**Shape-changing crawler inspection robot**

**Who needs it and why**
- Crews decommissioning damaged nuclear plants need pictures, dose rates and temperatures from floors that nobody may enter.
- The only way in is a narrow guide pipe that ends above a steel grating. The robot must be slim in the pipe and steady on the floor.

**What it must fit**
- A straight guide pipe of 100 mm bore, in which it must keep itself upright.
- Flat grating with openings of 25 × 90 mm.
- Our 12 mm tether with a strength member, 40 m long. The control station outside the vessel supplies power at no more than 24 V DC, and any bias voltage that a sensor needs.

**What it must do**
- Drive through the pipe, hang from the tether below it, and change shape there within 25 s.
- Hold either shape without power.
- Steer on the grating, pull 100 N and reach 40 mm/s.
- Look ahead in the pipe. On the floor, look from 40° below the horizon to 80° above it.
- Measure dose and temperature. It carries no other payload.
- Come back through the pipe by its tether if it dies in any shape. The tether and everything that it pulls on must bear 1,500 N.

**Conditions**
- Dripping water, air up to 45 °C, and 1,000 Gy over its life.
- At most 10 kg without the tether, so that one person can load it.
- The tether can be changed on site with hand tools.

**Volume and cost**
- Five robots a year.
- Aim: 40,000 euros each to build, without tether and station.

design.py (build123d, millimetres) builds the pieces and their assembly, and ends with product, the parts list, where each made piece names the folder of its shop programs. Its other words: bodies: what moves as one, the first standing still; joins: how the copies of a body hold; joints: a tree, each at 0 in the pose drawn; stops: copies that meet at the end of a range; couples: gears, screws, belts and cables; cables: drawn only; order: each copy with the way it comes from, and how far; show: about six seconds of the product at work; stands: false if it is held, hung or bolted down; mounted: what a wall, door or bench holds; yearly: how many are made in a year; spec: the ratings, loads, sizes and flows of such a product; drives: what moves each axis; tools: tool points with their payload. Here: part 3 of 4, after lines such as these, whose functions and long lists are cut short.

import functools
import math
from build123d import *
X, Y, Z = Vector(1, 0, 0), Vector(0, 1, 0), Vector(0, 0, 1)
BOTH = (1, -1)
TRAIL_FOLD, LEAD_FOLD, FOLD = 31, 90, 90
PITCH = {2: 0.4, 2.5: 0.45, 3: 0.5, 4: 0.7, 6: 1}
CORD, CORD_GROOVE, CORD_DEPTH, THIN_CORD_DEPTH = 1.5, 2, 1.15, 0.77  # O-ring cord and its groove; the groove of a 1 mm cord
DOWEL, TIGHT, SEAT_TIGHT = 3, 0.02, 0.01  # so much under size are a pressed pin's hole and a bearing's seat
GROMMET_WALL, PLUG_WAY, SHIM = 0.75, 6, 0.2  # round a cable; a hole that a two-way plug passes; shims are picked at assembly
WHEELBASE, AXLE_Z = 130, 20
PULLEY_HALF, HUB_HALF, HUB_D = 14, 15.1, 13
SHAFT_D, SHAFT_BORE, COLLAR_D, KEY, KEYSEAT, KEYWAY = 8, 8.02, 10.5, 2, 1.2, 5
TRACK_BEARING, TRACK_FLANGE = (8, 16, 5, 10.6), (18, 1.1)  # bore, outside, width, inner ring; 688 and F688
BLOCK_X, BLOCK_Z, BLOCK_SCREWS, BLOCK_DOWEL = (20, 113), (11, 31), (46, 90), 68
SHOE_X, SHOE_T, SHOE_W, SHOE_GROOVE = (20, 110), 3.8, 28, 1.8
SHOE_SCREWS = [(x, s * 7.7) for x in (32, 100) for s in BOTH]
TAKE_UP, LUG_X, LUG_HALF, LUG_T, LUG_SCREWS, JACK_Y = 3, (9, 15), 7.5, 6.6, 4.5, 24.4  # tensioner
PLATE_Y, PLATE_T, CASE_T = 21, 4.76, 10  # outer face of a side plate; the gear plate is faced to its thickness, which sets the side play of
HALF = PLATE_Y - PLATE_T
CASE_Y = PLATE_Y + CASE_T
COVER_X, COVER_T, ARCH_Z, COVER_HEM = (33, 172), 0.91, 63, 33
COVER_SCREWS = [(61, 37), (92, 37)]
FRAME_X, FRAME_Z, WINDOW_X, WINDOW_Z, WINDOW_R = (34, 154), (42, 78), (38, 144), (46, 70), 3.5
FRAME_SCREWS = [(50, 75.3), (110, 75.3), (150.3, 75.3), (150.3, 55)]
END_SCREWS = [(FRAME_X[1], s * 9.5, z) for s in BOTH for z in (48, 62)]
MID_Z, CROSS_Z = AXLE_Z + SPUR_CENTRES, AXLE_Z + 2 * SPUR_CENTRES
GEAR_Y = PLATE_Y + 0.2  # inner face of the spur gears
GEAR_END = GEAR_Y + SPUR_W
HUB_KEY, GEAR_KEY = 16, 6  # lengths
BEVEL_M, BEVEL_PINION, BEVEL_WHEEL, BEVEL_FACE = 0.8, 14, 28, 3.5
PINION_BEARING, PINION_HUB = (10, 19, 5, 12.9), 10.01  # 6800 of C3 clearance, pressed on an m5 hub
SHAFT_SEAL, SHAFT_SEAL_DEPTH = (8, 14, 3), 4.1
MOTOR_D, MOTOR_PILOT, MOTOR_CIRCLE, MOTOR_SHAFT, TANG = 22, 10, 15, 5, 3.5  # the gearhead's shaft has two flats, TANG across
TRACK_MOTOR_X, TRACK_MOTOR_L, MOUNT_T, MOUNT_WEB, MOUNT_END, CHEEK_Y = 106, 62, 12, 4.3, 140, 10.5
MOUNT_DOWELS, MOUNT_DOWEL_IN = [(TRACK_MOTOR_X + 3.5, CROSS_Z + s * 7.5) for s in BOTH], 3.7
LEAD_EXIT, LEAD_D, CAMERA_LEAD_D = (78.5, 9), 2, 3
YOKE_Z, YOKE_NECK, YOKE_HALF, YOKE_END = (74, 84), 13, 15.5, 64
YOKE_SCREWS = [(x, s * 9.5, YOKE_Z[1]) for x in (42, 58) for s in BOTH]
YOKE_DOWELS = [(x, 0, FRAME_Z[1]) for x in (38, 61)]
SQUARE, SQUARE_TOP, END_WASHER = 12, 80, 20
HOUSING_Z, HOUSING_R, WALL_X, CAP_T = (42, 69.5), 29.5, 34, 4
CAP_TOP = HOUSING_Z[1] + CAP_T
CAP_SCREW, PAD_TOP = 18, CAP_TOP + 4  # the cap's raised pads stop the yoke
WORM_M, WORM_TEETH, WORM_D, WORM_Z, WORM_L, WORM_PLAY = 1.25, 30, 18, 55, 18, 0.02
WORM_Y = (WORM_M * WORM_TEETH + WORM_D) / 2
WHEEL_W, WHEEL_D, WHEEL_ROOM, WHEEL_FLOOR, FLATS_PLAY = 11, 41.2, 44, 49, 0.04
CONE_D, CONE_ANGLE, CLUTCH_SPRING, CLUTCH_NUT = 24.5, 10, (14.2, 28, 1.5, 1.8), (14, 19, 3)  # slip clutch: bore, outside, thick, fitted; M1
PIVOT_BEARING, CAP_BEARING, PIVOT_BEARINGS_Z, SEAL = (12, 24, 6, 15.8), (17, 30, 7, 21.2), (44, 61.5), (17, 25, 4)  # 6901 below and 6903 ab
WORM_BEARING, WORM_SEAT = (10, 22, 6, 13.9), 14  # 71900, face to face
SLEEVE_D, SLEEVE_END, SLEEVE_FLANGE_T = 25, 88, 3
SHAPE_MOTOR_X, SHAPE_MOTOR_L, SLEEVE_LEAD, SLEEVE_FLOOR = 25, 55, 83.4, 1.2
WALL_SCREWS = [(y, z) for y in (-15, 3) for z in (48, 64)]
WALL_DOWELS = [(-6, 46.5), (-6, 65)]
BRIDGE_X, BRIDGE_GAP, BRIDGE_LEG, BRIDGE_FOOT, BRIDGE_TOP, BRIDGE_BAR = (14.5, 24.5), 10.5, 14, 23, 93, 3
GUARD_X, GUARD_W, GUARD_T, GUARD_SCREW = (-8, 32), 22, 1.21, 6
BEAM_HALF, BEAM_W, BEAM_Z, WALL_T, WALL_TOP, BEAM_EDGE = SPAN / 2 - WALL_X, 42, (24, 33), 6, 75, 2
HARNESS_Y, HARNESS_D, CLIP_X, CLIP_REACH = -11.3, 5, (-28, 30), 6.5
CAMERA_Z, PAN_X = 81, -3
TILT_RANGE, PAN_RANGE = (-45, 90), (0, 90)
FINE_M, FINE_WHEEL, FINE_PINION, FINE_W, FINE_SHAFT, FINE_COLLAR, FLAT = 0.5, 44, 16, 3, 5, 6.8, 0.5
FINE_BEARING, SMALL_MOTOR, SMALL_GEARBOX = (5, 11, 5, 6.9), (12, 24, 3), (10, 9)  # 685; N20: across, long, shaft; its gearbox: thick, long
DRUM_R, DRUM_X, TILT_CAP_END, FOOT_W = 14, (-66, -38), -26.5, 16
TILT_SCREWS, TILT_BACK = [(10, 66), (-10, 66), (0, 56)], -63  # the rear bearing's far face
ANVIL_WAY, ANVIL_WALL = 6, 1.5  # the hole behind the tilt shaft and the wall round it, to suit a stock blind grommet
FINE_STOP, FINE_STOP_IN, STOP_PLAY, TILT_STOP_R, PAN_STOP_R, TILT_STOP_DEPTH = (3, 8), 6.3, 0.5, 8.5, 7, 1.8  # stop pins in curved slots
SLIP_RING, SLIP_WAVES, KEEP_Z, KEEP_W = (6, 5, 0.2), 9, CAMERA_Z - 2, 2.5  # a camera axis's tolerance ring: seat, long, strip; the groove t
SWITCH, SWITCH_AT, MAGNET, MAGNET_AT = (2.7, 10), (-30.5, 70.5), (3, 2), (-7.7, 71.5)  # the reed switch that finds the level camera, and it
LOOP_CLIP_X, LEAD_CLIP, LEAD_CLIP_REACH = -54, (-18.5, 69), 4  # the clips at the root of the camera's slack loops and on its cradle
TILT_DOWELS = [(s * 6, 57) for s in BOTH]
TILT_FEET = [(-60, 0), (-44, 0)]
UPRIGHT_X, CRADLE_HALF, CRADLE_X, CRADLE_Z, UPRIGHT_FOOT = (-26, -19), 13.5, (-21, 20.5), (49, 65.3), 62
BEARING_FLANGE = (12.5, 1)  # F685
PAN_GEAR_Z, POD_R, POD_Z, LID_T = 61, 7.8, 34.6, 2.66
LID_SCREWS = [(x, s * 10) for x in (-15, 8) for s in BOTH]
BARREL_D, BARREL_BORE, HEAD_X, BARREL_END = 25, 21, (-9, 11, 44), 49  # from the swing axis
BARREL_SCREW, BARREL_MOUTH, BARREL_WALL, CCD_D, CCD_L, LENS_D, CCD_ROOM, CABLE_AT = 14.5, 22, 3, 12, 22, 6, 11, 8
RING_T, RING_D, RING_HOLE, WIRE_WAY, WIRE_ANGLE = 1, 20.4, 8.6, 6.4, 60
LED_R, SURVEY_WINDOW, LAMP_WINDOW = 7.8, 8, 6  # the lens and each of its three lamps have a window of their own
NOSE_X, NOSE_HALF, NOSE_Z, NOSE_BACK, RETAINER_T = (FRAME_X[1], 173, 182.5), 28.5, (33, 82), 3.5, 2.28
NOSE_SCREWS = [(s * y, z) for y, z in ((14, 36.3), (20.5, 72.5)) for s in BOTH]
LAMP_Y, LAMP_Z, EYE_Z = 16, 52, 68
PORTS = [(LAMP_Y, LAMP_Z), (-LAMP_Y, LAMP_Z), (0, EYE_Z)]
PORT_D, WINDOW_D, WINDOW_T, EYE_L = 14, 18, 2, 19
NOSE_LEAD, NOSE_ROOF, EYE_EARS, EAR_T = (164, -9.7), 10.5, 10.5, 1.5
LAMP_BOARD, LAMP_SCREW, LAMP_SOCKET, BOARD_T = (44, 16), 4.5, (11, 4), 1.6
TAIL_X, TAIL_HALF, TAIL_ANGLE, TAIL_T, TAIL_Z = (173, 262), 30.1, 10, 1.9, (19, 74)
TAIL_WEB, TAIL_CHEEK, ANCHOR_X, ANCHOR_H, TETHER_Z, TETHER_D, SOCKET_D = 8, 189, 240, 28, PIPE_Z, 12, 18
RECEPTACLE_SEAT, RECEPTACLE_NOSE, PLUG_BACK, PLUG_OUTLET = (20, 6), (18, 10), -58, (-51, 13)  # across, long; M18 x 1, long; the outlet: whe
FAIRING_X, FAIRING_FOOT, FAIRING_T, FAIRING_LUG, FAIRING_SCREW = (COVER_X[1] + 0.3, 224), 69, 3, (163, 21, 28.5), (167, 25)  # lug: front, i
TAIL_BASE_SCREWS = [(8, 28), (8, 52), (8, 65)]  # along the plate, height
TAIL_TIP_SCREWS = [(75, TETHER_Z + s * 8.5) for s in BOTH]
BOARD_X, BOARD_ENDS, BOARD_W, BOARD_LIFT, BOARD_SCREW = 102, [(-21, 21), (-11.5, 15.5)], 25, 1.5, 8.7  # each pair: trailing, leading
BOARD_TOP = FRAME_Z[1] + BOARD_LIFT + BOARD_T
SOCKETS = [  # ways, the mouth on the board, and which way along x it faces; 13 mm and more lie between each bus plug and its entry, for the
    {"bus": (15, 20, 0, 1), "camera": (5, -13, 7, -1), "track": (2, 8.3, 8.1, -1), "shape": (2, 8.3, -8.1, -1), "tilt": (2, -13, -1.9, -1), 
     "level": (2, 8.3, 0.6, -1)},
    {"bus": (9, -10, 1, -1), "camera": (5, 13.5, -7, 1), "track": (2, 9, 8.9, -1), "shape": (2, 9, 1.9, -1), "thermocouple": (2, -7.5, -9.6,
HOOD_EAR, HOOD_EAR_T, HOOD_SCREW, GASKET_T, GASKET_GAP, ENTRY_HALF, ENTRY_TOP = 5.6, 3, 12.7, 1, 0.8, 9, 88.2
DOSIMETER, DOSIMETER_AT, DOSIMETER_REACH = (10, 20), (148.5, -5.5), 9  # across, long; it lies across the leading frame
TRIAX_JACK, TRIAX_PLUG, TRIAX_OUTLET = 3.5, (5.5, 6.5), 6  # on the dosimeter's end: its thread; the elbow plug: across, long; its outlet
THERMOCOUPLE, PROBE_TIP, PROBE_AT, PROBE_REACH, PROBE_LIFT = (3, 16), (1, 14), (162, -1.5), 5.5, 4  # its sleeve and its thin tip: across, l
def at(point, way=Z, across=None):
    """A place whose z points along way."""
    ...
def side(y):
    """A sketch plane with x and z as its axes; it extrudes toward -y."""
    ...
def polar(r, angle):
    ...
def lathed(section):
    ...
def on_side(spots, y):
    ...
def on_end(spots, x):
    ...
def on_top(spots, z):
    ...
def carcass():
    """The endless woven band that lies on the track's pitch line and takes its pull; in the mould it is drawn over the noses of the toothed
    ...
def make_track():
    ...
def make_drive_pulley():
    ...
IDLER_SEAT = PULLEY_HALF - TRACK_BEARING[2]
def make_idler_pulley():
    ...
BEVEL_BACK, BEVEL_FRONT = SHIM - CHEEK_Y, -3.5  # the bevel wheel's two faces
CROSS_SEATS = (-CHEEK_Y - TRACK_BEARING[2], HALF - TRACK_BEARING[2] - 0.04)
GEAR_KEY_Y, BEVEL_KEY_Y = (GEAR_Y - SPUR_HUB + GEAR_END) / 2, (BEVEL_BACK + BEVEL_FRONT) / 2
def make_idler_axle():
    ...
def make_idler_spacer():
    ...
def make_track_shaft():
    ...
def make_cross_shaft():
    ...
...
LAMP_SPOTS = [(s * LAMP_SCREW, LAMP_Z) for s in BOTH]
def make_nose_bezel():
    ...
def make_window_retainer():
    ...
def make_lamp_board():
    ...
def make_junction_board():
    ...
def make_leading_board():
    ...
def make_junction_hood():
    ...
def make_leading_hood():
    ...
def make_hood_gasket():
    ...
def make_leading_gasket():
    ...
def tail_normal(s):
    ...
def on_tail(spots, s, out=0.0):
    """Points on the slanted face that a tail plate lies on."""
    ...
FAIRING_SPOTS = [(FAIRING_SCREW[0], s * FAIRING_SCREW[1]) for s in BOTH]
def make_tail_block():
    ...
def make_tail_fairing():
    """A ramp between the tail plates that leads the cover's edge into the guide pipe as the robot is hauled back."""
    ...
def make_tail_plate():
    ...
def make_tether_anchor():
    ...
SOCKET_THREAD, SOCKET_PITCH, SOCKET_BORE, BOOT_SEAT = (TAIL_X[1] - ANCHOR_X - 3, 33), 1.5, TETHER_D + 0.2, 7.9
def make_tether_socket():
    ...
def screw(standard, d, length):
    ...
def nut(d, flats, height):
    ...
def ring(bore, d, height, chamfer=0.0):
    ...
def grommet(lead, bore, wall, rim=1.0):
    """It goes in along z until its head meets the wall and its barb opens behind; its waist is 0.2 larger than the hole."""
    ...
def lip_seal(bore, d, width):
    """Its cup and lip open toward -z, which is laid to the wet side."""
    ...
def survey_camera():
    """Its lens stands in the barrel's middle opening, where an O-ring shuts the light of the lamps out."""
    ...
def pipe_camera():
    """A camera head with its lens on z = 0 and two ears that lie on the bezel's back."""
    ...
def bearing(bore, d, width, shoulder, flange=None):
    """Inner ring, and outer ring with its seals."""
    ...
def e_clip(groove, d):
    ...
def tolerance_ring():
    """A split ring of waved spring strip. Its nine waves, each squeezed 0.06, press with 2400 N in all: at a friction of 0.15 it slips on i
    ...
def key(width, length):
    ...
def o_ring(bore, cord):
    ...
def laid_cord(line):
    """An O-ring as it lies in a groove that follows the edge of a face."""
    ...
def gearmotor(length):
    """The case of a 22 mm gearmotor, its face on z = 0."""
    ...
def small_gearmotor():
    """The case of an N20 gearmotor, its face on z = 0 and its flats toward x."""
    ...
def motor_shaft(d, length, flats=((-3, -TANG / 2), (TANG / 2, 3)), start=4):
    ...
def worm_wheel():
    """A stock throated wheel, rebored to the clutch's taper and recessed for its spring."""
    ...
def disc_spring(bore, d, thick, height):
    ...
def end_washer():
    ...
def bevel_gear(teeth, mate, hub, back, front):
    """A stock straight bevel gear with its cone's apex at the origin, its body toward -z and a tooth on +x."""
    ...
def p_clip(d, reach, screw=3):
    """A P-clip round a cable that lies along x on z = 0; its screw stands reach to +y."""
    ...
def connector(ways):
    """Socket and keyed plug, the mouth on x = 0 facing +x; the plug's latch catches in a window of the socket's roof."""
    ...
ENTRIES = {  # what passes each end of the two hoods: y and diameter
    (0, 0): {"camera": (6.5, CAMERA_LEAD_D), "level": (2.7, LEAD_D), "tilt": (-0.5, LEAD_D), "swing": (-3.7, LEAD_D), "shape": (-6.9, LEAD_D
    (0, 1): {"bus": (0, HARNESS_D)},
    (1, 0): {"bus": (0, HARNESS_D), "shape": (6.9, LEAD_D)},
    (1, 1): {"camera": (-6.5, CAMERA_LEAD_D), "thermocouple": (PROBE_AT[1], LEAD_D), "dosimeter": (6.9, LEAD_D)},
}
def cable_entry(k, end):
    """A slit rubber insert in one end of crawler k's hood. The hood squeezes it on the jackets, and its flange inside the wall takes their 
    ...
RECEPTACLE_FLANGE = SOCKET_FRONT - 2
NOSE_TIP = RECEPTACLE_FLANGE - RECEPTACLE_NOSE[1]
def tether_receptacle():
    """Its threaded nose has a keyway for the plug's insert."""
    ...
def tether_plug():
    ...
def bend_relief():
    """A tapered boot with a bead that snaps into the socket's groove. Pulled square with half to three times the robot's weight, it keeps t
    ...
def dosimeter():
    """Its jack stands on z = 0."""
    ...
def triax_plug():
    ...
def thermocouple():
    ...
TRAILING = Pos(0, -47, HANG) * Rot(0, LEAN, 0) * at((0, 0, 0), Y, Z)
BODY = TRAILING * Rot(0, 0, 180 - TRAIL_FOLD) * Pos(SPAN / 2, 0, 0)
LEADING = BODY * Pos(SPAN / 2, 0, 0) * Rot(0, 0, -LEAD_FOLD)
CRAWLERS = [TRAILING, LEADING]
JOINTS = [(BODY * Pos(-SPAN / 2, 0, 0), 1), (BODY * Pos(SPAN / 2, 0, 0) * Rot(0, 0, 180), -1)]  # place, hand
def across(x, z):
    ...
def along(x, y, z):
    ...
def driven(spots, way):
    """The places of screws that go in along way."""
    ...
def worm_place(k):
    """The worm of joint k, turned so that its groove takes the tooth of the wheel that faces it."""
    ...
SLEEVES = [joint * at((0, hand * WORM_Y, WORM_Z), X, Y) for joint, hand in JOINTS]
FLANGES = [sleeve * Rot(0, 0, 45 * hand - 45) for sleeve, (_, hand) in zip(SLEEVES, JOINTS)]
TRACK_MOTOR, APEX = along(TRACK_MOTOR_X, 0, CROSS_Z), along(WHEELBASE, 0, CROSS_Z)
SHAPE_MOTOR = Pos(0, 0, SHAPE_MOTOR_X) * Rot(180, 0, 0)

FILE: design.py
TILT, HEAD = BODY * along(0, 0, CAMERA_Z), BODY * along(PAN_X, 0, CAMERA_Z)
PAN = BODY * Pos(PAN_X, 0, 0) * Rot(0, 0, 180)
CAMERA_MOTORS = [BODY * along(DRUM_X[1], 0, TILT_MOTOR_Z), BODY * Pos(PAN_MOTOR_X, 0, PAN_GEAR_Z)]
FACE = at((0, 0, 0), X, Y)  # a flat piece across the nose
BOARDS = [crawler * Pos(BOARD_X, 0, BOARD_TOP) for crawler in CRAWLERS]
MOUTHS = [{name: board * Pos(x, y) * Rot(0, 0, 90 - 90 * way) for name, (_, x, y, way) in sockets.items()} for board, sockets in zip(BOARDS, SOCKETS)]
PLUGGED = [(k, name) for k in range(2) for name in ("track", "shape")] + [(0, name) for name in ("tilt", "swing", "level")]  # the two-way plugs
TETHER, DOSIMETER_Z = TRAILING * along(ANCHOR_X, 0, TETHER_Z), FRAME_Z[1] + DOSIMETER[0] / 2 + 0.5
DOSIMETER_END = LEADING * at((DOSIMETER_AT[0], DOSIMETER_AT[1] + DOSIMETER[1] / 2, DOSIMETER_Z), Y, -X)
PINION_BACK, PROBE_Z = TRACK_MOTOR_X + MOUNT_T - PINION_BEARING[2] - WHEELBASE, NOSE_Z[1] + PROBE_LIFT + THERMOCOUPLE[0] / 2 + 0.5

if __name__ == "__main__":
    sunk_screw, cap_screw, button, set_screw = (functools.partial(screw, name) for name in ("ISO10642", "ISO4762", "ISO7380", "ISO4026"))
    track_in, track_out = bearing(*TRACK_BEARING)
    flanged_in, flanged_out = bearing(*TRACK_BEARING, TRACK_FLANGE)
    pinion_in, pinion_out = bearing(*PINION_BEARING)
    pivot_in, pivot_out = bearing(*PIVOT_BEARING)
    cap_in, cap_out = bearing(*CAP_BEARING)
    worm_in, worm_out = bearing(*WORM_BEARING)
    tilt_in, tilt_out = bearing(*FINE_BEARING)
    swing_in, swing_out = bearing(*FINE_BEARING, BEARING_FLANGE)
    (bus_socket, bus_plug), (camera_socket, camera_plug), (motor_socket, motor_plug) = (connector(SOCKETS[0][name][0]) for name in ("bus", "camera", "track"))
    (harness_socket, harness_plug), (probe_socket, probe_plug) = (connector(SOCKETS[1][name][0]) for name in ("bus", "thermocouple"))
    dowel = ring(0, DOWEL, 8, 0.3)

    def twice(piece, *places):
        """A piece at these places in both crawlers."""
        return [crawler * place * piece for crawler in CRAWLERS for place in places or [Location()]]

    def jointly(piece, places=lambda hand: [Location()]):
        """A piece in both shape joints."""
        return [joint * place * piece for joint, hand in JOINTS for place in places(hand)]

    def placed(piece, frame, places):
        return [frame * place * piece for place in places]

    def sides(spots, y, way=-1):
        return [place for s in BOTH for place in driven(on_side(spots, s * y), way * s * Y)]

    shafts = [across(*spot) for spot in SHAFTS]
    shaft_seats = [at((WHEELBASE, s * (HALF - TRACK_FLANGE[1]), AXLE_Z), s * Y) for s in BOTH]
    cross_seats = [shafts[1] * Pos(0, 0, y) for y in CROSS_SEATS]
    on_key = lambda shaft, y: shaft * Pos(SHAFT_D / 2 - KEYSEAT, 0, y)
    idler = across(0, AXLE_Z)
    idler_seats = [idler * Pos(0, 0, y) for y in (IDLER_SEAT, -PULLEY_HALF)]
    worms = [worm_place(k) for k in range(2)]
    worm_seats = [worm * Pos(0, 0, z) for worm in worms for z in (-WORM_END, WORM_SEAT)]
    pivot_seats = [Pos(0, 0, z) for z in PIVOT_BEARINGS_Z]
    tilt_seats = [Pos(0, 0, TILT_BACK), Pos(0, 0, DRUM_X[1] + FINE_HUB)]
    swing_seats = [at((0, 0, PAN_GEAR_Z), -Z), Pos(0, 0, CRADLE_Z[0])]
    camera_stops = [at((UPRIGHT_X[0] + FINE_STOP_IN, 0, CAMERA_Z - TILT_STOP_R), -X), Pos(PAN_STOP + Z * (CRADLE_Z[1] + 0.1))]
    slip_seats = [TILT * Pos(0, 0, UPRIGHT_X[0] + SLIP_SEAT), PAN * Pos(0, 0, CAMERA_Z - BARREL_D / 2 + HEAD_SEAT)]
    pinions = [motor * Rot(0, 0, 180 / FINE_PINION) for motor in CAMERA_MOTORS]
    cord_z = CORD_DEPTH - CORD / 2

    assembly = Compound(children=[
        *twice(make_frame()),  # Frame
        *twice(laid_cord(cord_line(2)), *[Location(side(s * (HALF - cord_z))) for s in BOTH]),  # Frame seal
        *twice(make_gear_plate()),  # Gear plate
        *twice(make_plain_plate()),  # Plain plate
        *twice(dowel, *[at((x, s * (HALF - 4), z), s * Y) for s in BOTH for x, z in dowels(s)]),  # Plate dowel
        *twice(sunk_screw(3, 10), *sides(FRAME_SCREWS, PLATE_Y)),  # Plate screw
        *twice(make_track_block()),  # Track block
        *twice(sunk_screw(4, 12), *sides([(x, BLOCK_MID) for x in BLOCK_SCREWS], PLATE_Y)),  # Block screw
        *twice(make_shoe()),  # Shoe
        *twice(sunk_screw(3, 8), *driven(on_top(SHOE_SCREWS, BLOCK_Z[0] - SHOE_T), Z)),  # Shoe screw
        *twice(make_track()),  # Track
        *twice(carcass()),  # Track carcass
        *twice(make_drive_pulley(), shafts[0]),  # Drive pulley
        *twice(make_track_shaft(), shafts[0]),  # Track shaft
        *twice(key(KEY, HUB_KEY), on_key(shafts[0], 0)),  # Hub key
        *twice(flanged_in, *shaft_seats),  # Shaft bearing inner
        *twice(flanged_out, *shaft_seats),  # Shaft bearing outer
        *twice(make_cross_shaft(), shafts[1]),  # Cross shaft
        *twice(track_in, *cross_seats),  # Cross bearing inner
        *twice(track_out, *cross_seats),  # Cross bearing outer
        *twice(lip_seal(*SHAFT_SEAL), shafts[1] * at((0, 0, PLATE_Y - SHAFT_SEAL_DEPTH + SHAFT_SEAL[2]), -Z)),  # Shaft seal
        *twice(key(KEY, GEAR_KEY), *[on_key(place, GEAR_KEY_Y) for place in shafts], on_key(shafts[1], BEVEL_KEY_Y)),  # Gear key

        *twice(e_clip(6, 12), *[place * Pos(0, 0, GEAR_END) for place in shafts]),  # Shaft clip
        *twice(make_spur_gear(), *[place * Pos(0, 0, GEAR_Y) for place in shafts]),  # Spur gear
        *twice(make_mid_gear(), across(WHEELBASE, MID_Z) * Pos(0, 0, GEAR_Y)),  # Mid gear
        *twice(ring(0, SHAFT_D, 10, 0.5), across(WHEELBASE, MID_Z) * Pos(0, 0, HALF + 0.2)),  # Gear pin
        *twice(bevel_gear(BEVEL_WHEEL, BEVEL_PINION, HUB_D, BEVEL_BACK, BEVEL_FRONT), shafts[1]),  # Bevel wheel
        *twice(ring(SHAFT_D + 0.1, 12, SHIM), shafts[1] * Pos(0, 0, -CHEEK_Y)),  # Bevel shim
        *twice(bevel_gear(BEVEL_PINION, BEVEL_WHEEL, PINION_HUB, PINION_BACK, -8.2), APEX),  # Bevel pinion
        *twice(pinion_in, APEX * Pos(0, 0, PINION_BACK)),  # Pinion bearing inner
        *twice(pinion_out, APEX * Pos(0, 0, PINION_BACK)),  # Pinion bearing outer
        *twice(gearmotor(TRACK_MOTOR_L), TRACK_MOTOR),  # Track motor
        *twice(motor_shaft(MOTOR_SHAFT, 15), TRACK_MOTOR),  # Track motor shaft
        *twice(make_motor_mount()),  # Motor mount
        *twice(ring(0, DOWEL, 6, 0.3), *[at(spot, Y) for spot in on_side(MOUNT_DOWELS, MOUNT_HALF - MOUNT_DOWEL_IN)]),  # Mount dowel
        *twice(cap_screw(2, 8), *[TRACK_MOTOR * Pos(h + Z * MOUNT_WEB) for h in MOTOR_HOLES]),  # Track motor screw
        *twice(make_idler_pulley(), idler),  # Idler pulley
        *twice(make_idler_axle(), idler),  # Idler axle
        *twice(track_in, *idler_seats),  # Idler bearing inner
        *twice(track_out, *idler_seats),  # Idler bearing outer
        *twice(make_idler_spacer(), *[at((0, s * PULLEY_HALF, AXLE_Z), s * Y) for s in BOTH]),  # Idler spacer
        *twice(make_tension_lug(), *[at((sum(LUG_X) / 2, s * PLATE_Y, AXLE_Z), s * Y, X) for s in BOTH]),  # Tension lug
        *twice(sunk_screw(3, 10), *sides(LUG_SPOTS, HALF, 1)),  # Lug screw
        *twice(set_screw(3, 12), *[at((SHAFT_D / 2 + 12, s * JACK_Y, AXLE_Z), X) for s in BOTH]),  # Jack screw
        *twice(make_gear_case()),  # Gear case
        *twice(laid_cord(case_cord_line()), Location(side(PLATE_Y + cord_z))),  # Case seal
        *twice(make_plain_case()),  # Plain case
        *twice(sunk_screw(3, 14), *[place for s in BOTH for place in driven(on_side(case_screws(s), s * CASE_Y), -s * Y)]),  # Case screw
        BOARDS[0] * Pos(0, 0, -BOARD_T) * make_junction_board(),  # Junction board-1
        BOARDS[1] * Pos(0, 0, -BOARD_T) * make_leading_board(),  # Leading board-1
        *twice(ring(2.7, 5, BOARD_LIFT), *[Pos(spot) for spot in on_top(BOARD_SPOTS, FRAME_Z[1])]),  # Board spacer
        *twice(button(2.5, 8), *driven(on_top(BOARD_SPOTS, BOARD_TOP), -Z)),  # Board screw
        MOUTHS[0]["bus"] * bus_socket,  # Bus socket-1
        MOUTHS[0]["bus"] * bus_plug,  # Bus plug-1
        MOUTHS[1]["bus"] * harness_socket,  # Harness socket-1
        MOUTHS[1]["bus"] * harness_plug,  # Harness plug-1
        *[mouths["camera"] * camera_socket for mouths in MOUTHS],  # Camera socket
        *[mouths["camera"] * camera_plug for mouths in MOUTHS],  # Camera plug
        *[MOUTHS[k][name] * motor_socket for k, name in PLUGGED],  # Motor socket
        *[MOUTHS[k][name] * motor_plug for k, name in PLUGGED],  # Motor plug
        MOUTHS[1]["thermocouple"] * probe_socket,  # Thermocouple socket-1
        MOUTHS[1]["thermocouple"] * probe_plug,  # Thermocouple plug-1
        *twice(grommet(LEAD_D, PLUG_WAY, FRAME_Z[1] - WINDOW_Z[1], 0.5), at((*LEAD_EXIT, FRAME_Z[1]), -Z)),  # Frame grommet
        TRAILING * Pos(0, 0, FRAME_Z[1]) * make_hood_gasket(),  # Hood gasket-1
        LEADING * Pos(0, 0, FRAME_Z[1]) * make_leading_gasket(),  # Leading gasket-1
        TRAILING * cable_entry(0, 0),  # Body cable entry-1
        TRAILING * cable_entry(0, 1),  # Tether cable entry-1
        LEADING * cable_entry(1, 0),  # Harness cable entry-1
        LEADING * cable_entry(1, 1),  # Nose cable entry-1
        TRAILING * make_junction_hood(),  # Junction hood-1
        LEADING * make_leading_hood(),  # Leading hood-1
        *placed(button(2.5, 8), Location(), [crawler * Pos(*spot, FRAME_Z[1] + HOOD_EAR_T) for crawler, spots in zip(CRAWLERS, HOOD_SPOTS) for spot in spots]),  # Hood screw
        TRAILING * make_trailing_cover(),  # Trailing cover-1
        LEADING * make_leading_cover(),  # Leading cover-1
        *twice(button(3, 6), *sides(COVER_SCREWS, CASE_Y + COVER_T)),  # Cover screw
        *twice(make_yoke()),  # Yoke
        *twice(ring(0, DOWEL, 10, 0.3), *[Pos(x, y, z - 5) for x, y, z in YOKE_DOWELS]),  # Yoke dowel
        *twice(sunk_screw(4, 10), *driven(YOKE_SCREWS, -Z)),  # Yoke screw
        *twice(end_washer(), Pos(0, 0, SQUARE_TOP)),  # Pivot washer
        *twice(sunk_screw(6, 16), Pos(0, 0, YOKE_Z[1])),  # Pivot screw
        *twice(make_pivot_shaft()),  # Pivot shaft
        *twice(worm_wheel()),  # Worm wheel
        *twice(make_clutch_plate(), Pos(0, 0, CLUTCH_PLATE_Z)),  # Clutch plate
        *twice(disc_spring(*CLUTCH_SPRING), Pos(0, 0, SPRING_Z)),  # Clutch spring
        *twice(make_clutch_lock(), Pos(0, 0, LOCK_Z)),  # Clutch lock
        *twice(nut(*CLUTCH_NUT), Pos(0, 0, NUT_Z)),  # Clutch nut
        *twice(ring(CAP_BEARING[0] + 0.1, 24, SHIM), Pos(0, 0, PIVOT_SHOULDER)),  # Wheel shim
        *twice(pivot_in, pivot_seats[0]),  # Pivot bearing inner
        *twice(pivot_out, pivot_seats[0]),  # Pivot bearing outer
        *twice(cap_in, pivot_seats[1]),  # Cap bearing inner
        *twice(cap_out, pivot_seats[1]),  # Cap bearing outer
        JOINTS[0][0] * make_trailing_housing(),  # Trailing housing-1
        JOINTS[1][0] * make_leading_housing(),  # Leading housing-1
        *jointly(make_joint_cap(), lambda hand: [Rot(0, 0, 135 + 45 * hand)]),  # Joint cap
        *jointly(o_ring(WHEEL_ROOM - 2 * CORD_DEPTH, CORD), lambda hand: [Pos(0, 0, CAP_RING_Z)]),  # Cap seal
        *jointly(lip_seal(*SEAL), lambda hand: [at((0, 0, CAP_TOP), -Z)]),  # Pivot seal
        *jointly(sunk_screw(3, 8), lambda hand: [Pos(-CAP_SCREW, -hand * CAP_SCREW, CAP_TOP)]),  # Cap screw
        *jointly(sunk_screw(3, 12), lambda hand: [Pos(-CAP_SCREW, hand * CAP_SCREW, PAD_TOP)]),  # Pad screw
        *jointly(make_guard_bridge()),  # Guard bridge
        *jointly(cap_screw(3, 16), lambda hand: driven(on_top(CAP_SPOTS[:2], PAD_TOP + BRIDGE_FOOT_T), -Z)),  # Bridge screw
        *jointly(make_guard_plate(), lambda hand: [Pos(0, 0, BRIDGE_TOP)]),  # Guard plate
        *jointly(button(2.5, 4), lambda hand: driven(on_top(GUARD_SPOTS, BRIDGE_TOP + GUARD_T), -Z)),  # Guard screw
        *placed(make_worm(), Location(), worms),  # Worm
        *placed(worm_in, Location(), worm_seats),  # Worm bearing inner
        *placed(worm_out, Location(), worm_seats),  # Worm bearing outer
        *placed(ring(16, WORM_BEARING[1], SHIM), Location(), [sleeve * Pos(0, 0, WORM_END) for sleeve in SLEEVES]),  # Worm shim
        *placed(make_motor_flange(), Location(), FLANGES),  # Motor flange
        *placed(o_ring(2 * SPIGOT_GROOVE, 1), Location(), [flange * Pos(0, 0, SPIGOT_RING) for flange in FLANGES]),  # Flange seal
        *placed(gearmotor(SHAPE_MOTOR_L), Location(), [flange * SHAPE_MOTOR for flange in FLANGES]),  # Shape motor
        *placed(motor_shaft(MOTOR_SHAFT, 9.5), Location(), [worm * SHAPE_MOTOR for worm in worms]),  # Shape motor shaft
        *placed(sunk_screw(2, 8), Location(), [flange * at(h + Z * FLANGE_FLOOR, -Z) for flange in FLANGES for h in MOTOR_HOLES]),  # Shape motor screw
        SLEEVES[0] * make_trailing_sleeve(),  # Trailing sleeve-1
        SLEEVES[1] * make_leading_sleeve(),  # Leading sleeve-1
        *placed(o_ring(MOTOR_D, 1), Location(), [sleeve * Pos(0, 0, SLEEVE_X + THIN_CORD_DEPTH / 2) for sleeve in SLEEVES]),  # Sleeve seal
        *placed(grommet(LEAD_D, PLUG_WAY, 1.6), Location(), [sleeve * at(way * (SLEEVE_D / 2) + Z * SLEEVE_LEAD, -way) for sleeve, way in zip(SLEEVES, map(lead_way, BOTH))]),  # Sleeve grommet
        *jointly(cap_screw(2.5, 10), lambda hand: driven([(SLEEVE_X + SLEEVE_FLANGE_T, hand * (WORM_Y + u), WORM_Z + v) for u, v in FLANGE_SPOTS], -X)),  # Sleeve screw
        *jointly(dowel, lambda hand: [at((WALL_X - 4, hand * y, z), X) for y, z in WALL_DOWELS]),  # Wall dowel
        *jointly(button(4, 12), lambda hand: driven([(WALL_X + WALL_T, hand * y, z) for y, z in WALL_SCREWS], -X)),  # Wall screw
        BODY * make_beam(),  # Beam-1
        *placed(p_clip(HARNESS_D, CLIP_REACH), BODY, [*[at((x, HARNESS_Y, BEAM_Z[1] + 1), -Z, X) for x in CLIP_X], at((LOOP_CLIP_X, -DRUM_R, CAMERA_Z), -Y, -X)]),  # Harness clip
        *placed(button(3, 5), BODY, driven(on_top(CLIP_SPOTS, BEAM_Z[1] + 1), -Z) + driven([Vector(LOOP_CLIP_SPOT) - Y], Y)),  # Harness clip screw
        BODY * make_tilt_housing(),  # Tilt housing-1
        BODY * along(DRUM_X[0], 0, CAMERA_Z) * grommet(0, ANVIL_WAY, ANVIL_WALL),  # Tilt grommet-1
        *placed(sunk_screw(4, 10), BODY, driven(on_top(TILT_FEET, BEAM_Z[0]), Z)),  # Tilt foot screw
        *placed(dowel, BODY, [along(DRUM_X[1] - 4, *spot) for spot in TILT_DOWELS]),  # Tilt dowel
        BODY * make_tilt_cap(),  # Tilt cap-1
        *placed(sunk_screw(2.5, 16), BODY, driven(on_end(TILT_SCREWS, TILT_CAP_END), -X)),  # Tilt cap screw
        *placed(small_gearmotor(), Location(), CAMERA_MOTORS),  # Camera motor
        *placed(motor_shaft(SMALL_MOTOR[2], PINION_Z[1], [(SMALL_MOTOR[2] / 2 - FLAT, 3)], PINION_Z[0]), Location(), pinions),  # Camera motor shaft
        *placed(make_camera_pinion(), Location(), pinions),  # Camera pinion
        *placed(set_screw(3, 6), BODY, driven([(TILT_SET_X, -12, TILT_MOTOR_Z), (PAN_MOTOR_X - 2, -12, PAN_SET_Z)], Y)),  # Camera motor screw
        *placed(tilt_in, TILT, tilt_seats),  # Tilt bearing inner
        *placed(tilt_out, TILT, tilt_seats),  # Tilt bearing outer
        *placed(swing_in, PAN, swing_seats),  # Swing bearing inner
        *placed(swing_out, PAN, swing_seats),  # Swing bearing outer
        TILT * make_tilt_shaft(),  # Tilt shaft-1
        BODY * at((SWITCH_AT[0], -DRUM_R, SWITCH_AT[1]), Y) * ring(0, *SWITCH, 0.2),  # Level switch-1
        BODY * along(UPRIGHT_X[0], *MAGNET_AT) * ring(0, *MAGNET, 0.15),  # Level magnet-1
        BODY * make_cradle(),  # Cradle-1
        *placed(tolerance_ring(), Location(), [seat * Pos(0, 0, -SLIP_RING[1]) for seat in slip_seats]),  # Tolerance ring
        TILT * Pos(0, 0, UPRIGHT_X[1]) * Rot(0, 0, 180) * e_clip(2 * FINE_GROOVE, 9),  # Tilt clip-1
        *placed(ring(0, *FINE_STOP, 0.2), BODY, camera_stops),  # Camera stop pin
        BODY * at((LEAD_CLIP[0], -CRADLE_HALF, LEAD_CLIP[1]), -Y, Z) * p_clip(LEAD_D, LEAD_CLIP_REACH, 2),  # Lead clip-1
        BODY * at(Vector(LEAD_CLIP_SPOT) - Y, -Y) * cap_screw(2, 4),  # Lead clip screw-1
        BODY * Pos(0, 0, CRADLE_Z[1]) * make_cradle_lid(),  # Cradle lid-1
        PAN * Pos(0, 0, CRADLE_Z[1] + LID_SEAL_DEPTH / 2) * o_ring(FINE_SHAFT, 1),  # Lid seal-1
        *placed(sunk_screw(2, 6), BODY, driven(on_top(LID_SCREWS, CRADLE_Z[1] + LID_T), -Z)),  # Lid screw
        PAN * make_pan_shaft(),  # Pan shaft-1
        PAN * Pos(0, 0, CRADLE_Z[0] - 0.7) * Rot(0, 0, -90) * e_clip(2 * FINE_GROOVE, 9),  # Pan clip-1
        HEAD * make_camera_head(),  # Camera head-1
        HEAD * at((KEEP_Z - CAMERA_Z, 0, -FINE_GROOVE - 0.1 - 6), -Z) * screw("ISO4028", 3, 6),  # Head screw-1
        HEAD * at(CABLE_WAY * (BARREL_D / 2) + Z * CABLE_AT, -CABLE_WAY) * grommet(CAMERA_LEAD_D, CAMERA_LEAD_D + 2 * GROMMET_WALL, HEAD_WALL),  # Camera grommet-1
        HEAD * Pos(0, 0, HEAD_RING) * o_ring(BARREL_BORE - 2 * CORD_DEPTH, CORD),  # Barrel seal-1
        HEAD * survey_camera(),  # Survey CCD-1
        HEAD * at((-CCD_D / 2 - 4, 0, CCD_SET), -X) * set_screw(2, 4),  # CCD screw-1
        HEAD * Pos(0, 0, HEAD_X[2]) * Rot(0, 0, WIRE_ANGLE) * make_ring_board(),  # Ring board-1
        HEAD * Pos(0, 0, BARREL_FLOOR - THIN_CORD_DEPTH / 2) * o_ring(LENS_D, 1),  # Lens seal-1
        HEAD * Pos(0, 0, BARREL_END - WINDOW_T) * ring(0, SURVEY_WINDOW, WINDOW_T, 0.2),  # Survey window-1
        *placed(ring(0, LAMP_WINDOW, WINDOW_T, 0.2), HEAD, [Pos(way * LED_R + Z * (BARREL_END - WINDOW_T)) for way in BARREL_WAYS]),  # Lamp window
        HEAD * make_camera_barrel(),  # Camera barrel-1
        *placed(sunk_screw(2, 4), HEAD, [at(way * (BARREL_D / 2) + Z * BARREL_SCREW, way) for way in BARREL_WAYS]),  # Barrel screw
        LEADING * make_nose_housing(),  # Nose housing-1
        *placed(button(4, 8), LEADING * Pos(NOSE_BACK, 0, 0), driven(END_SCREWS, -X)),  # Nose screw
        *placed(o_ring(4, CORD), LEADING * Pos(CORD_DEPTH / 2, 0, 0), driven(END_SCREWS, -X)),  # Nose screw seal
        LEADING * Pos(NOSE_X[1] - cord_z, 0, 0) * FACE * laid_cord(nose_room(2)),  # Nose seal-1
        LEADING * at((*NOSE_LEAD, NOSE_Z[1]), -Z) * grommet(CAMERA_LEAD_D, PLUG_WAY, NOSE_ROOF),  # Nose grommet-1
        LEADING * make_nose_bezel(),  # Nose bezel-1
        LEADING * Pos(NOSE_X[1] - BOARD_T, 0, LAMP_Z) * FACE * make_lamp_board(),  # Lamp board-1
        *placed(button(2.5, 6), LEADING, driven(on_end(LAMP_SPOTS, NOSE_X[1] - BOARD_T), X)),  # Lamp board screw
        *placed(lathed([(3.6, 0), (PORT_D / 2, 0), (PORT_D / 2, 7.4), (6.6, 7.4), (3.6, 1)]), LEADING, [along(NOSE_X[1], *port) for port in PORTS[:2]]),  # Reflector
        LEADING * along(EYE_FRONT, *PORTS[2]) * pipe_camera(),  # Pipe CCD-1
        *placed(cap_screw(2, 5), LEADING, driven(on_end(EYE_SPOTS, NOSE_X[1] - EAR_T), X)),  # Pipe CCD screw
        *placed(o_ring(15, CORD), LEADING, [along(WINDOW_SEAT + CORD_DEPTH / 2, *port) for port in PORTS]),  # Nose window seal
        *placed(ring(0, WINDOW_D, WINDOW_T, 0.2), LEADING, [along(NOSE_X[2] - WINDOW_T, *port) for port in PORTS]),  # Nose window
        LEADING * Pos(NOSE_X[2], 0, 0) * FACE * make_window_retainer(),  # Window retainer-1
        *placed(button(2.5, 16), LEADING, driven(on_end(NOSE_SCREWS, NOSE_X[2] + RETAINER_T), -X)),  # Bezel screw
        DOSIMETER_END * dosimeter(),  # Dosimeter-1
        DOSIMETER_END * triax_plug(),  # Dosimeter plug-1
        LEADING * Pos(DOSIMETER_AT[0], DOSIMETER_SPOT[1], FRAME_Z[1]) * Rot(0, 0, 90) * p_clip(DOSIMETER[0], DOSIMETER_REACH),  # Dosimeter clip-1
        LEADING * Pos(*DOSIMETER_SPOT, FRAME_Z[1] + 1) * button(3, 5),  # Sensor screw-1
        LEADING * along(*PROBE_AT, PROBE_Z) * thermocouple(),  # Thermocouple-1
        LEADING * Pos(*PROBE_AT, NOSE_Z[1] + PROBE_LIFT) * p_clip(THERMOCOUPLE[0], PROBE_REACH, 2.5),  # Thermocouple clip-1
        LEADING * Pos(*PROBE_SPOT, NOSE_Z[1]) * ring(2.7, 5, PROBE_LIFT),  # Thermocouple spacer-1
        LEADING * Pos(*PROBE_SPOT, NOSE_Z[1] + PROBE_LIFT + 1) * button(2.5, 8),  # Thermocouple screw-1
        TRAILING * make_tail_block(),  # Tail block-1
        *placed(cap_screw(4, 12), TRAILING * Pos(TAIL_WEB, 0, 0), driven(END_SCREWS, -X)),  # Tail screw
        *placed(make_tail_plate(), TRAILING, [at(on_tail([(0, 0)], s, TAIL_T * (s > 0))[0], -s * tail_normal(s), polar(1, -s * TAIL_ANGLE)) for s in BOTH]),  # Tail plate
        *placed(button(4, 8), TRAILING, [place for s in BOTH for place in driven(on_tail(TAIL_BASE_SCREWS, s, TAIL_T), -tail_normal(s))]),  # Tail base screw
        TRAILING * make_tail_fairing(),  # Tail fairing-1
        *placed(button(3, 10), TRAILING, driven(on_top(FAIRING_SPOTS, FAIRING_FOOT + FAIRING_T), -Z)),  # Fairing screw
        TRAILING * make_tether_anchor(),  # Tether anchor-1
        *placed(button(3, 6), TRAILING, [place for s in BOTH for place in driven(on_tail(TAIL_TIP_SCREWS, s, TAIL_T), -tail_normal(s))]),  # Tail tip screw
        TETHER * make_tether_socket(),  # Tether socket-1
        TETHER * tether_receptacle(),  # Tether receptacle-1
        TETHER * tether_plug(),  # Tether plug-1
        TETHER * bend_relief(),  # Bend relief-1
        TRAILING * along(TAIL_X[1], 0, TETHER_Z) * nut(SOCKET_D, 27, 9),  # Socket nut-1
    ])


# ======================================================================== the product
ENDS = ("trailing", "leading")


def of(k, *kinds):
    """The copies in crawler or joint k: each kind is a name, or (name, copies in one crawler, which of them)."""
    kinds = [(kind, 1) if isinstance(kind, str) else kind for kind in kinds]
    return [f"{name}-{k * count + n}" for name, count, *some in kinds for n in some or range(1, count + 1)]


def one(k, *kind):
    return of(k, kind if len(kind) > 1 else kind[0])[0]


def point(frame, *spot):
    return [round(v, 3) for v in (frame * Pos(*spot)).position]


def heading(frame, way):
    return [round(v, 6) for v in (frame * Pos(Vector(way).normalized())).position - frame.position]


def hinge(name, on, moves, frame, spot, axis, *travel):
    return {"name": name, "type": "hinge", "on": on, "moves": moves, "at": point(frame, *spot), "axis": heading(frame, axis), **({"range": list(travel)} if travel else {})}


def put(copies, frame=None, way=Z, travel=30, **more):
    copies = [copies] if isinstance(copies, str) else copies
    return {"put": copies, **({"from": heading(frame, way), "travel": travel} if frame else {}), **more}


def led(copies, frame, *moves):
    """Put in by several straight moves, given from its place outward."""
    return {"put": copies, "path": [[round(v * move.length, 3) for v in heading(frame, move)] for move in moves]}


def group(name, *steps):
    return {"group": name, "steps": list(steps)}


def cable(d, finish, *legs):
    """Each leg is a body, its frame and points in it; a point may carry its direction as three more numbers."""
    spots = [(body, frame, Vector(point(frame, *spot[:3])), spot[3:]) for body, frame, *points in legs for spot in points]
    through = []
    for k, (body, frame, here, way) in enumerate(spots):
        mean = sum(((b[2] - a[2]).normalized() for a, b in zip(spots[max(k - 1, 0):k + 1], spots[max(k - 1, 0) + 1:k + 2])), Vector())
        through.append([body, list(here), heading(frame, way) if way else heading(Location(), mean)])
    return {"d": d, "finish": finish, "through": through}


STAINLESS, BRASS, BLACK = ("stainless steel 303", "stainless steel"), ("brass C360", "brass"), ("aluminium 6061-T6", "black anodised")
SHEET, BRASS_SHEET, HARDENED, BRONZE = ("stainless steel 304", "stainless steel"), ("brass C260", "brass"), ("stainless steel 420", "steel"), ("phosphor bronze", "bronze")

# What lies low is steel or brass, and what stands high or aside is anodised aluminium: the mass centre lies 5 under the guide pipe's axis and rights the robot.
MADE = {
    STAINLESS: ["Track block", "Drive pulley", "Idler pulley", "Idler axle", "Idler spacer", "Track shaft", "Tension lug", "Tether anchor", "Tether socket"],
    BRASS: ["Gear case", "Plain case", "Beam", "Camera pinion"],
    ("aluminium 7075-T6", "aluminium"): ["Frame", "Yoke", "Trailing housing", "Leading housing", "Joint cap"],
    (BLACK[0], "aluminium"): ["Motor mount", "Junction hood", "Leading hood", "Guard bridge", "Tilt housing", "Camera head", "Camera barrel"],
    (BLACK[0], "gold anodised"): ["Motor flange", "Trailing sleeve", "Leading sleeve", "Tilt cap", "Cradle"],
    BLACK: ["Nose housing", "Nose bezel", "Tail block"],
    SHEET: ["Gear plate", "Plain plate", "Tail plate", "Cradle lid", "Clutch lock"],
    ("stainless spring steel 301", SHEET[1]): ["Clutch plate"],
    BRASS_SHEET: ["Trailing cover", "Leading cover", "Guard plate"],
    HARDENED: ["Spur gear", "Cross shaft", "Worm", "Pivot shaft", "Tilt shaft", "Pan shaft"],
    BRONZE: ["Mid gear"],
    ("aluminium 5052-H32", BLACK[1]): ["Window retainer"],
    ("acetal (POM)", "black plastic"): ["Shoe"],  # PEEK, which bears the radiation better, is not stocked
    ("PA12", "black plastic"): ["Tail fairing"],
    ("rubber EPDM", "black rubber"): ["Track", "Hood gasket", "Leading gasket"],
    ("FR4", "green"): ["Junction board", "Leading board", "Lamp board", "Ring board"],
}
# All gears, the clutch's taper and the cups of the lip seals are packed with a radiation-rated polyglycol gear grease, which EPDM bears.
# Screws are A2-70. Each of them, and each nut, is fitted with medium thread locker; the jack screws have a locking patch instead.
STANDARD = {
    "ISO10642 M2x4": ["Barrel screw"], "ISO10642 M2x6": ["Lid screw"], "ISO10642 M2x8": ["Shape motor screw"], "ISO10642 M2.5x16": ["Tilt cap screw"],
    "ISO10642 M3x8": ["Shoe screw", "Cap screw"], "ISO10642 M3x10": ["Plate screw", "Lug screw"], "ISO10642 M3x12": ["Pad screw"], "ISO10642 M3x14": ["Case screw"],
    "ISO10642 M4x10": ["Yoke screw", "Tilt foot screw"], "ISO10642 M4x12": ["Block screw"], "ISO10642 M6x16": ["Pivot screw"],
    "ISO4762 M2x4": ["Lead clip screw"], "ISO4762 M2x5": ["Pipe CCD screw"], "ISO4762 M2x8": ["Track motor screw"], "ISO4762 M2.5x10": ["Sleeve screw"],
    "ISO4762 M3x16": ["Bridge screw"], "ISO4762 M4x12": ["Tail screw"],
    "ISO7380 M2.5x4": ["Guard screw"], "ISO7380 M2.5x6": ["Lamp board screw"], "ISO7380 M2.5x8": ["Board screw", "Hood screw", "Thermocouple screw"],
    "ISO7380 M2.5x16": ["Bezel screw"], "ISO7380 M3x5": ["Harness clip screw", "Sensor screw"], "ISO7380 M3x6": ["Cover screw", "Tail tip screw"],
    "ISO7380 M3x10": ["Fairing screw"], "ISO7380 M4x8": ["Nose screw", "Tail base screw"], "ISO7380 M4x12": ["Wall screw"],
    "ISO4026 M2x4": ["CCD screw"], "ISO4026 M3x6": ["Camera motor screw"], "ISO4026 M3x12": ["Jack screw"],
    "ISO2338 3x6": ["Mount dowel"], "ISO2338 3x8": ["Plate dowel", "Wall dowel", "Tilt dowel"],
    "DIN6799 6": ["Shaft clip"], "DIN6799 4": ["Pan clip", "Tilt clip"],
}
BEARINGS = {
    "Idler": "BEARING 688", "Cross": "BEARING 688", "Pinion": "BEARING 6800", "Pivot": "BEARING 6901", "Cap": "BEARING 6903", "Tilt": "BEARING 685",
    "Shaft": "flanged sealed ball bearing F688-2RS, 8 x 16 x 5", "Swing": "flanged sealed ball bearing F685-2RS, 5 x 11 x 5",
    "Worm": "angular contact ball bearing 71900, 10 x 22 x 6",
}


def bought(name, material, finish, grams=None, **more):
    return {"bought": name, "material": material, "finish": finish, **({"grams": grams} if grams else {}), **more}


def thread(male, d, pitch, start, end):
    return {"male": male, "d": d, "pitch": pitch, "from": list(start), "to": list(end)}


def steel(name, grams=None, **more):
    return bought(name, *SHEET, grams, **more)


def hard(name, **more):
    return bought(name, *HARDENED, **more)


def nylon(name):
    return bought(name, "PA6", "white plastic")


def seal(name):
    return bought(name, "rubber EPDM", "black rubber")


FACE_THREADS = [thread(False, 2, PITCH[2], h, h - Z * 5) for h in MOTOR_HOLES]
TRACK_MOTOR_NAME = "brushed DC motor 22 mm, 24 V 10 W, with four-stage 150:1 gearhead, hardened 5 mm shaft with two flats"
SHAPE_MOTOR_NAME = "brushed DC motor 22 mm, 24 V 12 W, with three-stage 150:1 gearhead, hardened 5 mm shaft with two flats"
CAMERA_MOTOR_NAME = "brushed DC motor N20, 12 V 1 W, with enclosed steel 380:1 gearhead 12 x 10, shaft cut to length"
TETHER_CONNECTOR = "keyed hybrid circular connector IP68, 26 contacts of 2 A (two of type K alloy) and one triaxial of 500 V"
COUPLING, TRIAX_THREAD = (RECEPTACLE_NOSE[0], 1, Z * NOSE_TIP, Z * (RECEPTACLE_FLANGE - 1)), (TRIAX_JACK, 0.35, Z * 0.5, Z * 3)
pieces = {name: {"folder": name.lower().replace(" ", "_"), "material": material, "finish": finish} for (material, finish), names in MADE.items() for name in names}
pieces |= {name: steel(standard) for standard, names in STANDARD.items() for name in names}
pieces |= {f"{place} bearing {part}": hard(name) for place, name in BEARINGS.items() for part in ("inner", "outer")}
pieces["Tether socket"]["threads"] = [thread(True, SOCKET_D, SOCKET_PITCH, Z * SOCKET_THREAD[0], Z * SOCKET_THREAD[1])]
pieces["Pivot shaft"]["threads"] = [thread(True, CLUTCH_NUT[0], 1, Z * PIVOT_FOOT, Z * CLUTCH_THREAD_END)]
pieces["Clutch lock"]["set"] = True
pieces |= {
    "Track motor": steel(TRACK_MOTOR_NAME, 120, threads=FACE_THREADS), "Track motor shaft": bought(TRACK_MOTOR_NAME, *HARDENED, 2),
    "Shape motor": steel(SHAPE_MOTOR_NAME, 110, threads=FACE_THREADS), "Shape motor shaft": bought(SHAPE_MOTOR_NAME, *HARDENED, 2),
    "Camera motor": steel(CAMERA_MOTOR_NAME, 10), "Camera motor shaft": steel(CAMERA_MOTOR_NAME, 0.5),
    "Bevel wheel": hard("stock bevel gear, module 0.8, 28 teeth, hardened, rebored 8 with keyway"),
    "Bevel pinion": hard("stock bevel gear, module 0.8, 14 teeth, hardened, hub ground to 10 m5, bore 5 with two flats"),
    "Worm wheel": bought("stock throated worm wheel CuSn12Ni, module 1.25, 30 teeth, for a single-start worm of 18, rebored", *BRONZE),
    "Clutch spring": bought("disc spring DIN 2093 A 28 x 14.2 x 1.5, free height 2.15", "spring steel", "steel"),
    "Clutch nut": steel("thin nut M14 x 1, 19 across, 3 high", threads=[thread(False, CLUTCH_NUT[0], 1, (0, 0, 0), (0, 0, CLUTCH_NUT[2]))]),
    "Track carcass": bought("endless rubber-dipped aramid band 360 x 30 x 0.2", "fabric", "black rubber", 2),
    "Gear pin": hard("hardened dowel pin ISO 8734 8 x 10"), "Yoke dowel": hard("hardened dowel pin ISO 8734 3 x 10"),
    "Camera stop pin": hard("hardened dowel pin DIN 6325 3 x 8"),
    "Tolerance ring": bought("torque-limiting tolerance ring 5 x 6 x 5, slips at 0.9 N m", "stainless spring steel 301", SHEET[1]),
    # its dog stands free in the swing shaft's groove, and only keeps the head from lifting off
    "Head screw": steel("dog point set screw ISO 4028 M3 x 6", threads=[thread(True, 3, PITCH[3], (0, 0, 0), (0, 0, -4))]),
    "Hub key": steel("parallel key DIN 6885 2x2x16"), "Gear key": steel("parallel key DIN 6885 2x2x6"),
    "Bevel shim": steel("shim washer 8 x 12 x 0.2"), "Wheel shim": steel("shim washer DIN 988 17 x 24 x 0.2"), "Worm shim": steel("shim washer DIN 988 16 x 22 x 0.2"),
    "Pivot washer": steel("countersunk washer M6, 20 x 4"), "Board spacer": steel("spacer 2.7 x 5 x 1.5"),
    "Socket nut": steel("thin nut DIN 439 M18 x 1.5", threads=[thread(False, SOCKET_D, SOCKET_PITCH, (0, 0, 0), (0, 0, 9))]),
    "Harness clip": steel("cable P-clip 5"), "Lead clip": steel("cable P-clip 2"), "Dosimeter clip": steel("cable P-clip 10"),
    "Thermocouple clip": nylon("nylon P-clip 3"), "Thermocouple spacer": nylon("nylon spacer 2.7 x 5 x 4"),
    "Frame seal": seal("O-ring 83 x 1.5 EPDM"), "Nose seal": seal("O-ring 47 x 1.5 EPDM"), "Cap seal": seal("O-ring 41 x 1.5 EPDM"),
    "Flange seal": seal("O-ring 21 x 1 EPDM"), "Sleeve seal": seal("O-ring 22 x 1 EPDM"), "Barrel seal": seal("O-ring 18 x 1.5 EPDM"),
    "Case seal": seal("O-ring 48 x 1.5 EPDM"), "Lid seal": seal("O-ring 5 x 1 EPDM"), "Lens seal": seal("O-ring 6 x 1 EPDM"),
    "Nose window seal": seal("O-ring 15 x 1.5 EPDM"), "Nose screw seal": seal("O-ring 4 x 1.5 EPDM"),
    "Pivot seal": seal("shaft lip seal 17 x 25 x 4 EPDM"), "Shaft seal": seal("shaft lip seal 8 x 14 x 3 EPDM"),
    "Sleeve grommet": seal("slit cable grommet 2 x 6 x 1.6"), "Nose grommet": seal("slit cable grommet 3 x 6 x 10.5"),
    "Frame grommet": seal("slit cable grommet 2 x 6 x 8"), "Tilt grommet": seal("blind grommet 6 x 1.5 EPDM"),
    **{f"{name} cable entry": seal("slit cable entry insert 18 x 9 x 5 EPDM, pierced for " + ", ".join(f"{d}" for _, d in holes.values()))
       for name, holes in zip(("Body", "Tether", "Harness", "Nose"), ENTRIES.values())},
    "Camera grommet": seal("cable grommet 3 x 4.5 x 8"), "Bend relief": bought("tapered bend relief boot for 12 mm cable, 26 x 117, polyurethane 85 Shore A", "TPU", "#7a3f1e plastic"),
    "Nose window": bought("fused silica window 18 x 2", "glass", "clear"), "Survey window": bought("fused silica window 8 x 2", "glass", "clear"),
    "Lamp window": bought("fused silica window 6 x 2", "glass", "clear"),
    "Reflector": bought("LED reflector 14 mm", "PC", "chrome"),
    "Survey CCD": bought("CCD camera head 12 mm with lens, 12 V 1 W", "aluminium 6061-T6", "black plastic", 10),
    "Pipe CCD": bought("CCD camera head 14 mm with lens and mounting ears, 12 V 1 W", "aluminium 6061-T6", "black plastic", 10),
    "Dosimeter": bought("miniature guarded ion chamber 10 x 20, 300 V, with triaxial jack", "aluminium 6061-T6", "aluminium", 4, threads=[thread(True, *TRIAX_THREAD)]),
    "Dosimeter plug": steel("sealed microminiature triaxial elbow plug, screw coupling, 500 V", 1, threads=[thread(False, *TRIAX_THREAD)]),
    **{f"Thermocouple {part}": nylon(f"keyed latching in-line micro {part}, 2 ways, type K alloy contacts") for part in ("socket", "plug")},
    "Tether receptacle": steel(f"{TETHER_CONNECTOR}: potting receptacle", 14, threads=[thread(True, *COUPLING)]),
    "Tether plug": steel(f"{TETHER_CONNECTOR}: elbow plug with coupling ring and two outlets", 28, threads=[thread(False, *COUPLING)]),
    "Thermocouple": steel("sheathed thermocouple type K, 1 mm, with 3 mm sleeve"),
    "Level switch": bought("potted close-differential reed switch 2.7 x 10 with lead, closes at 2 mT and opens at 1.7, 30 V 0.25 A", "PBT-GF30", "black plastic"), "Level magnet": steel("MAGNET 3x2"),
    **{f"{name} socket": nylon(f"header JST SM{ways:02d}B-GHS-TB, 1 A") for name, ways in (("Bus", 15), ("Harness", 9), ("Camera", 5), ("Motor", 2))},
    **{f"{name} plug": nylon(f"keyed latching plug JST GHR-{ways:02d}V-S, 1 A") for name, ways in (("Bus", 15), ("Harness", 9), ("Camera", 5), ("Motor", 2))},
}

CRAWLER_KINDS = [
    "Frame", ("Frame seal", 2), "Gear plate", "Plain plate", ("Plate dowel", 6), ("Plate screw", 8), "Gear case", "Case seal", "Plain case", ("Case screw", 5),
    "Track block", ("Block screw", 4), "Shoe", ("Shoe screw", 4), "Track", "Track carcass",
    ("Shaft bearing outer", 2), ("Cross bearing outer", 2), "Pinion bearing outer", "Shaft seal", "Gear pin", "Track motor", "Motor mount", ("Mount dowel", 2),
    ("Track motor screw", 3), "Idler axle", ("Idler bearing inner", 2), ("Idler spacer", 2), ("Tension lug", 2), ("Lug screw", 4), ("Jack screw", 2),
    ("Board spacer", 2), ("Board screw", 2), "Camera socket", "Camera plug", ("Motor socket", 2), ("Motor plug", 2),
    "Frame grommet", ("Hood screw", 4), ("Cover screw", 4), "Yoke", ("Yoke dowel", 2), ("Yoke screw", 4), "Pivot washer", "Pivot screw",
    "Pivot shaft", "Worm wheel", "Clutch plate", "Clutch spring", "Clutch lock", "Clutch nut", "Wheel shim", "Pivot bearing inner", "Cap bearing inner"]
JOINT_KINDS = [
    "Pivot bearing outer", "Cap bearing outer", "Joint cap", "Cap seal", "Pivot seal", "Cap screw", "Pad screw", "Guard bridge", ("Bridge screw", 2), "Guard plate",
    ("Guard screw", 2), ("Worm bearing outer", 2), "Worm shim", "Motor flange", "Flange seal", "Shape motor", ("Shape motor screw", 3), "Sleeve seal", "Sleeve grommet",
    ("Sleeve screw", 3), ("Wall dowel", 2), ("Wall screw", 4)]
CENTRE_KINDS = ["Beam", ("Harness clip", 3), ("Harness clip screw", 3), "Tilt housing", ("Tilt foot screw", 2), ("Tilt dowel", 2), "Tilt cap", ("Tilt cap screw", 3),
                "Tilt grommet", "Level switch", "Camera motor", "Camera motor screw", ("Tilt bearing outer", 2)]
NOSE_KINDS = ["Leading cover", "Nose housing", ("Nose screw", 4), ("Nose screw seal", 4), "Nose grommet", "Nose seal", "Nose bezel", "Lamp board", ("Lamp board screw", 2),
              ("Reflector", 2), "Pipe CCD", ("Pipe CCD screw", 2), ("Nose window seal", 3), ("Nose window", 3), "Window retainer", ("Bezel screw", 4),
              "Harness cable entry", "Nose cable entry", "Dosimeter", "Dosimeter clip", "Sensor screw", "Thermocouple", "Thermocouple clip", "Thermocouple spacer",
              "Thermocouple screw", "Dosimeter plug", "Thermocouple socket", "Thermocouple plug"]
BOXES = [of(0, "Junction board", "Bus socket", "Bus plug", "Hood gasket", "Junction hood"), of(0, "Leading board", "Harness socket", "Harness plug", "Leading gasket", "Leading hood")]
CRADLE_KINDS = ["Tilt shaft", ("Tilt bearing inner", 2), "Cradle", "Tolerance ring", "Tilt clip", ("Camera stop pin", 2), "Level magnet", "Lead clip", "Lead clip screw", "Cradle lid", "Lid seal",
                ("Lid screw", 4), ("Swing bearing outer", 2)]
CAMERA_KINDS = [("Swing bearing inner", 2), "Pan shaft", "Pan clip", "Camera head", "Head screw", "Camera grommet", "Barrel seal", "Survey CCD", "CCD screw", "Ring board",
                "Lens seal", "Survey window", ("Lamp window", 3), "Camera barrel", ("Barrel screw", 3)]
HOUSINGS, MOTOR_SLEEVES, COVERS = ([f"{end.capitalize()} {name}-1" for end in ENDS] for name in ("housing", "sleeve", "cover"))
CAMERA_AXES = [("tilt", "Tilt shaft-1", "Tilt cap-1", TILT_RANGE), ("swing", "Pan shaft-1", "Camera head-1", PAN_RANGE)]  # name, geared shaft, slotted piece, travel

bodies = {
    "trailing crawler": of(0, *CRAWLER_KINDS),
    "body": of(0, *JOINT_KINDS, *CENTRE_KINDS) + of(1, *JOINT_KINDS) + HOUSINGS + MOTOR_SLEEVES,
    "leading crawler": of(1, *CRAWLER_KINDS) + of(0, *NOSE_KINDS) + BOXES[1],
    "cradle": of(0, *CRADLE_KINDS) + of(1, "Camera motor", "Camera motor screw"),
    "camera": of(0, *CAMERA_KINDS) + of(1, "Tolerance ring"),
    "tilt rotor": of(0, "Camera motor shaft", "Camera pinion"),
    "swing rotor": of(1, "Camera motor shaft", "Camera pinion"),
}
joints = [  # both shape joints are worked while the robot hangs clear of the floor
    hinge("trailing fold", "trailing crawler", "body", TRAILING, (0, 0, WORM_Z), -Z, -TRAIL_FOLD, FOLD - TRAIL_FOLD) | {"lifted": True},
    hinge("leading fold", "body", "leading crawler", LEADING, (0, 0, WORM_Z), -Z, -LEAD_FOLD, FOLD - LEAD_FOLD) | {"lifted": True},
    # Between its stops the swing passes over a motor sleeve, which it clears from a tilt of -2 up: the station lets it run only while the level switch is closed, and
    # the tilt only once the swing has stalled on a stop. The level magnet stands off the reed's middle and gives it 2.6 mT at tilt 0, 5 at 15, and 1.3 at most the other way.
    # The reed is slid in until it closes at -1, and potted; it opens again under -2 and over 40. The stowed camera fits the guide pipe from -45 to 60.
    hinge("camera tilt", "body", "cradle", BODY, (DRUM_X[1], 0, CAMERA_Z), X, *TILT_RANGE) | {"after": {"camera swing": PAN_RANGE[1]}},
    hinge("camera swing", "cradle", "camera", BODY, (PAN_X, 0, PAN_GEAR_Z), Z, *PAN_RANGE),
    hinge("tilt rotor", "body", "tilt rotor", CAMERA_MOTORS[0], (0, 0, 0), Z),
    hinge("swing rotor", "cradle", "swing rotor", CAMERA_MOTORS[1], (0, 0, 0), Z),
]
couples, drives, stops, order = [], [], [], []
for k, (axis, geared, slotted, travel) in enumerate(CAMERA_AXES):
    couples.append({"follows": f"{axis} rotor", "drive": f"camera {axis}", "ratio": -FINE_WHEEL / FINE_PINION, "between": [one(k, "Camera pinion"), geared]})
    # 0.12 N m from the gearbox x 2.75 x 0.9; the peak is the station's current limit, at which the motor stalls on a stop
    drives.append({"joint": f"camera {axis}", "by": of(k, "Camera motor", "Camera motor shaft"), "rated": 0.3, "peak": 0.55, "speed": 20})
    stops += [{"joint": f"camera {axis}", "at": angle, "between": [one(k, "Camera stop pin"), slotted]} for angle in travel]
    order.append(group(f"{axis} motor", put(of(k, "Camera motor", "Camera motor shaft")), put(of(k, "Camera pinion"), CAMERA_MOTORS[k], Z)))


def fitted(how, k, *hosts):
    """Joins of one kind: each host is a copy, followed by the kinds that sit in it."""
    return [[name, host, how] for host, *kinds in hosts for name in of(k, *kinds)]


joins = [["Dosimeter clip-1", "Dosimeter-1", "clamp"], ["Thermocouple clip-1", "Thermocouple-1", "clamp"]]
joins += fitted("glue", 0, ("Tether socket-1", "Tether receptacle"), ("Leading board-1", "Thermocouple socket"))  # with the tether's potting resin; in a bed of silicone
joins += fitted("glue", 0, ("Camera head-1", "Ring board"), ("Camera barrel-1", "Survey window", ("Lamp window", 3)), ("Tilt cap-1", "Level switch"), ("Cradle-1", "Level magnet"))
# the camera's bearings are pressed into their seats, and its shafts slide in them
joins += fitted("press", 0, ("Tilt housing-1", ("Tilt bearing outer", 2, 1), ("Tilt dowel", 2)), ("Tilt cap-1", ("Tilt bearing outer", 2, 2)),
                ("Cradle-1", ("Swing bearing outer", 2), "Camera stop pin"), ("Cradle lid-1", ("Camera stop pin", 2, 2)))
# Each camera axis drives through a tolerance ring. It carries the motor's peak, and slips when the guide pipe's rim pushes a dead camera home.
# Looking 8 to 28 degrees down, the barrel stops on the leading sleeve on its way, and passes only if the trailing fold gives.
joins += [[one(k, "Tolerance ring"), host, "press"] for k, hosts in enumerate((("Tilt shaft-1", "Cradle-1"), ("Pan shaft-1", "Camera head-1"))) for host in hosts]
joins += fitted("snap", 0, ("Pan shaft-1", "Pan clip"), ("Tilt shaft-1", "Tilt clip"), ("Tether socket-1", "Bend relief"), ("Thermocouple socket-1", "Thermocouple plug"),
                ("Camera head-1", "Camera grommet"), ("Nose housing-1", "Nose grommet"), ("Tilt housing-1", "Tilt grommet"))
joins += [of(n, "Motor plug", "Motor socket") + ["snap"] for n in range(len(PLUGGED))]


def two_way(k, part):
    """The two-way sockets or plugs of crawler k's board."""
    return [f"Motor {part}-{n + 1}" for n, (board, _) in enumerate(PLUGGED) if board == k]
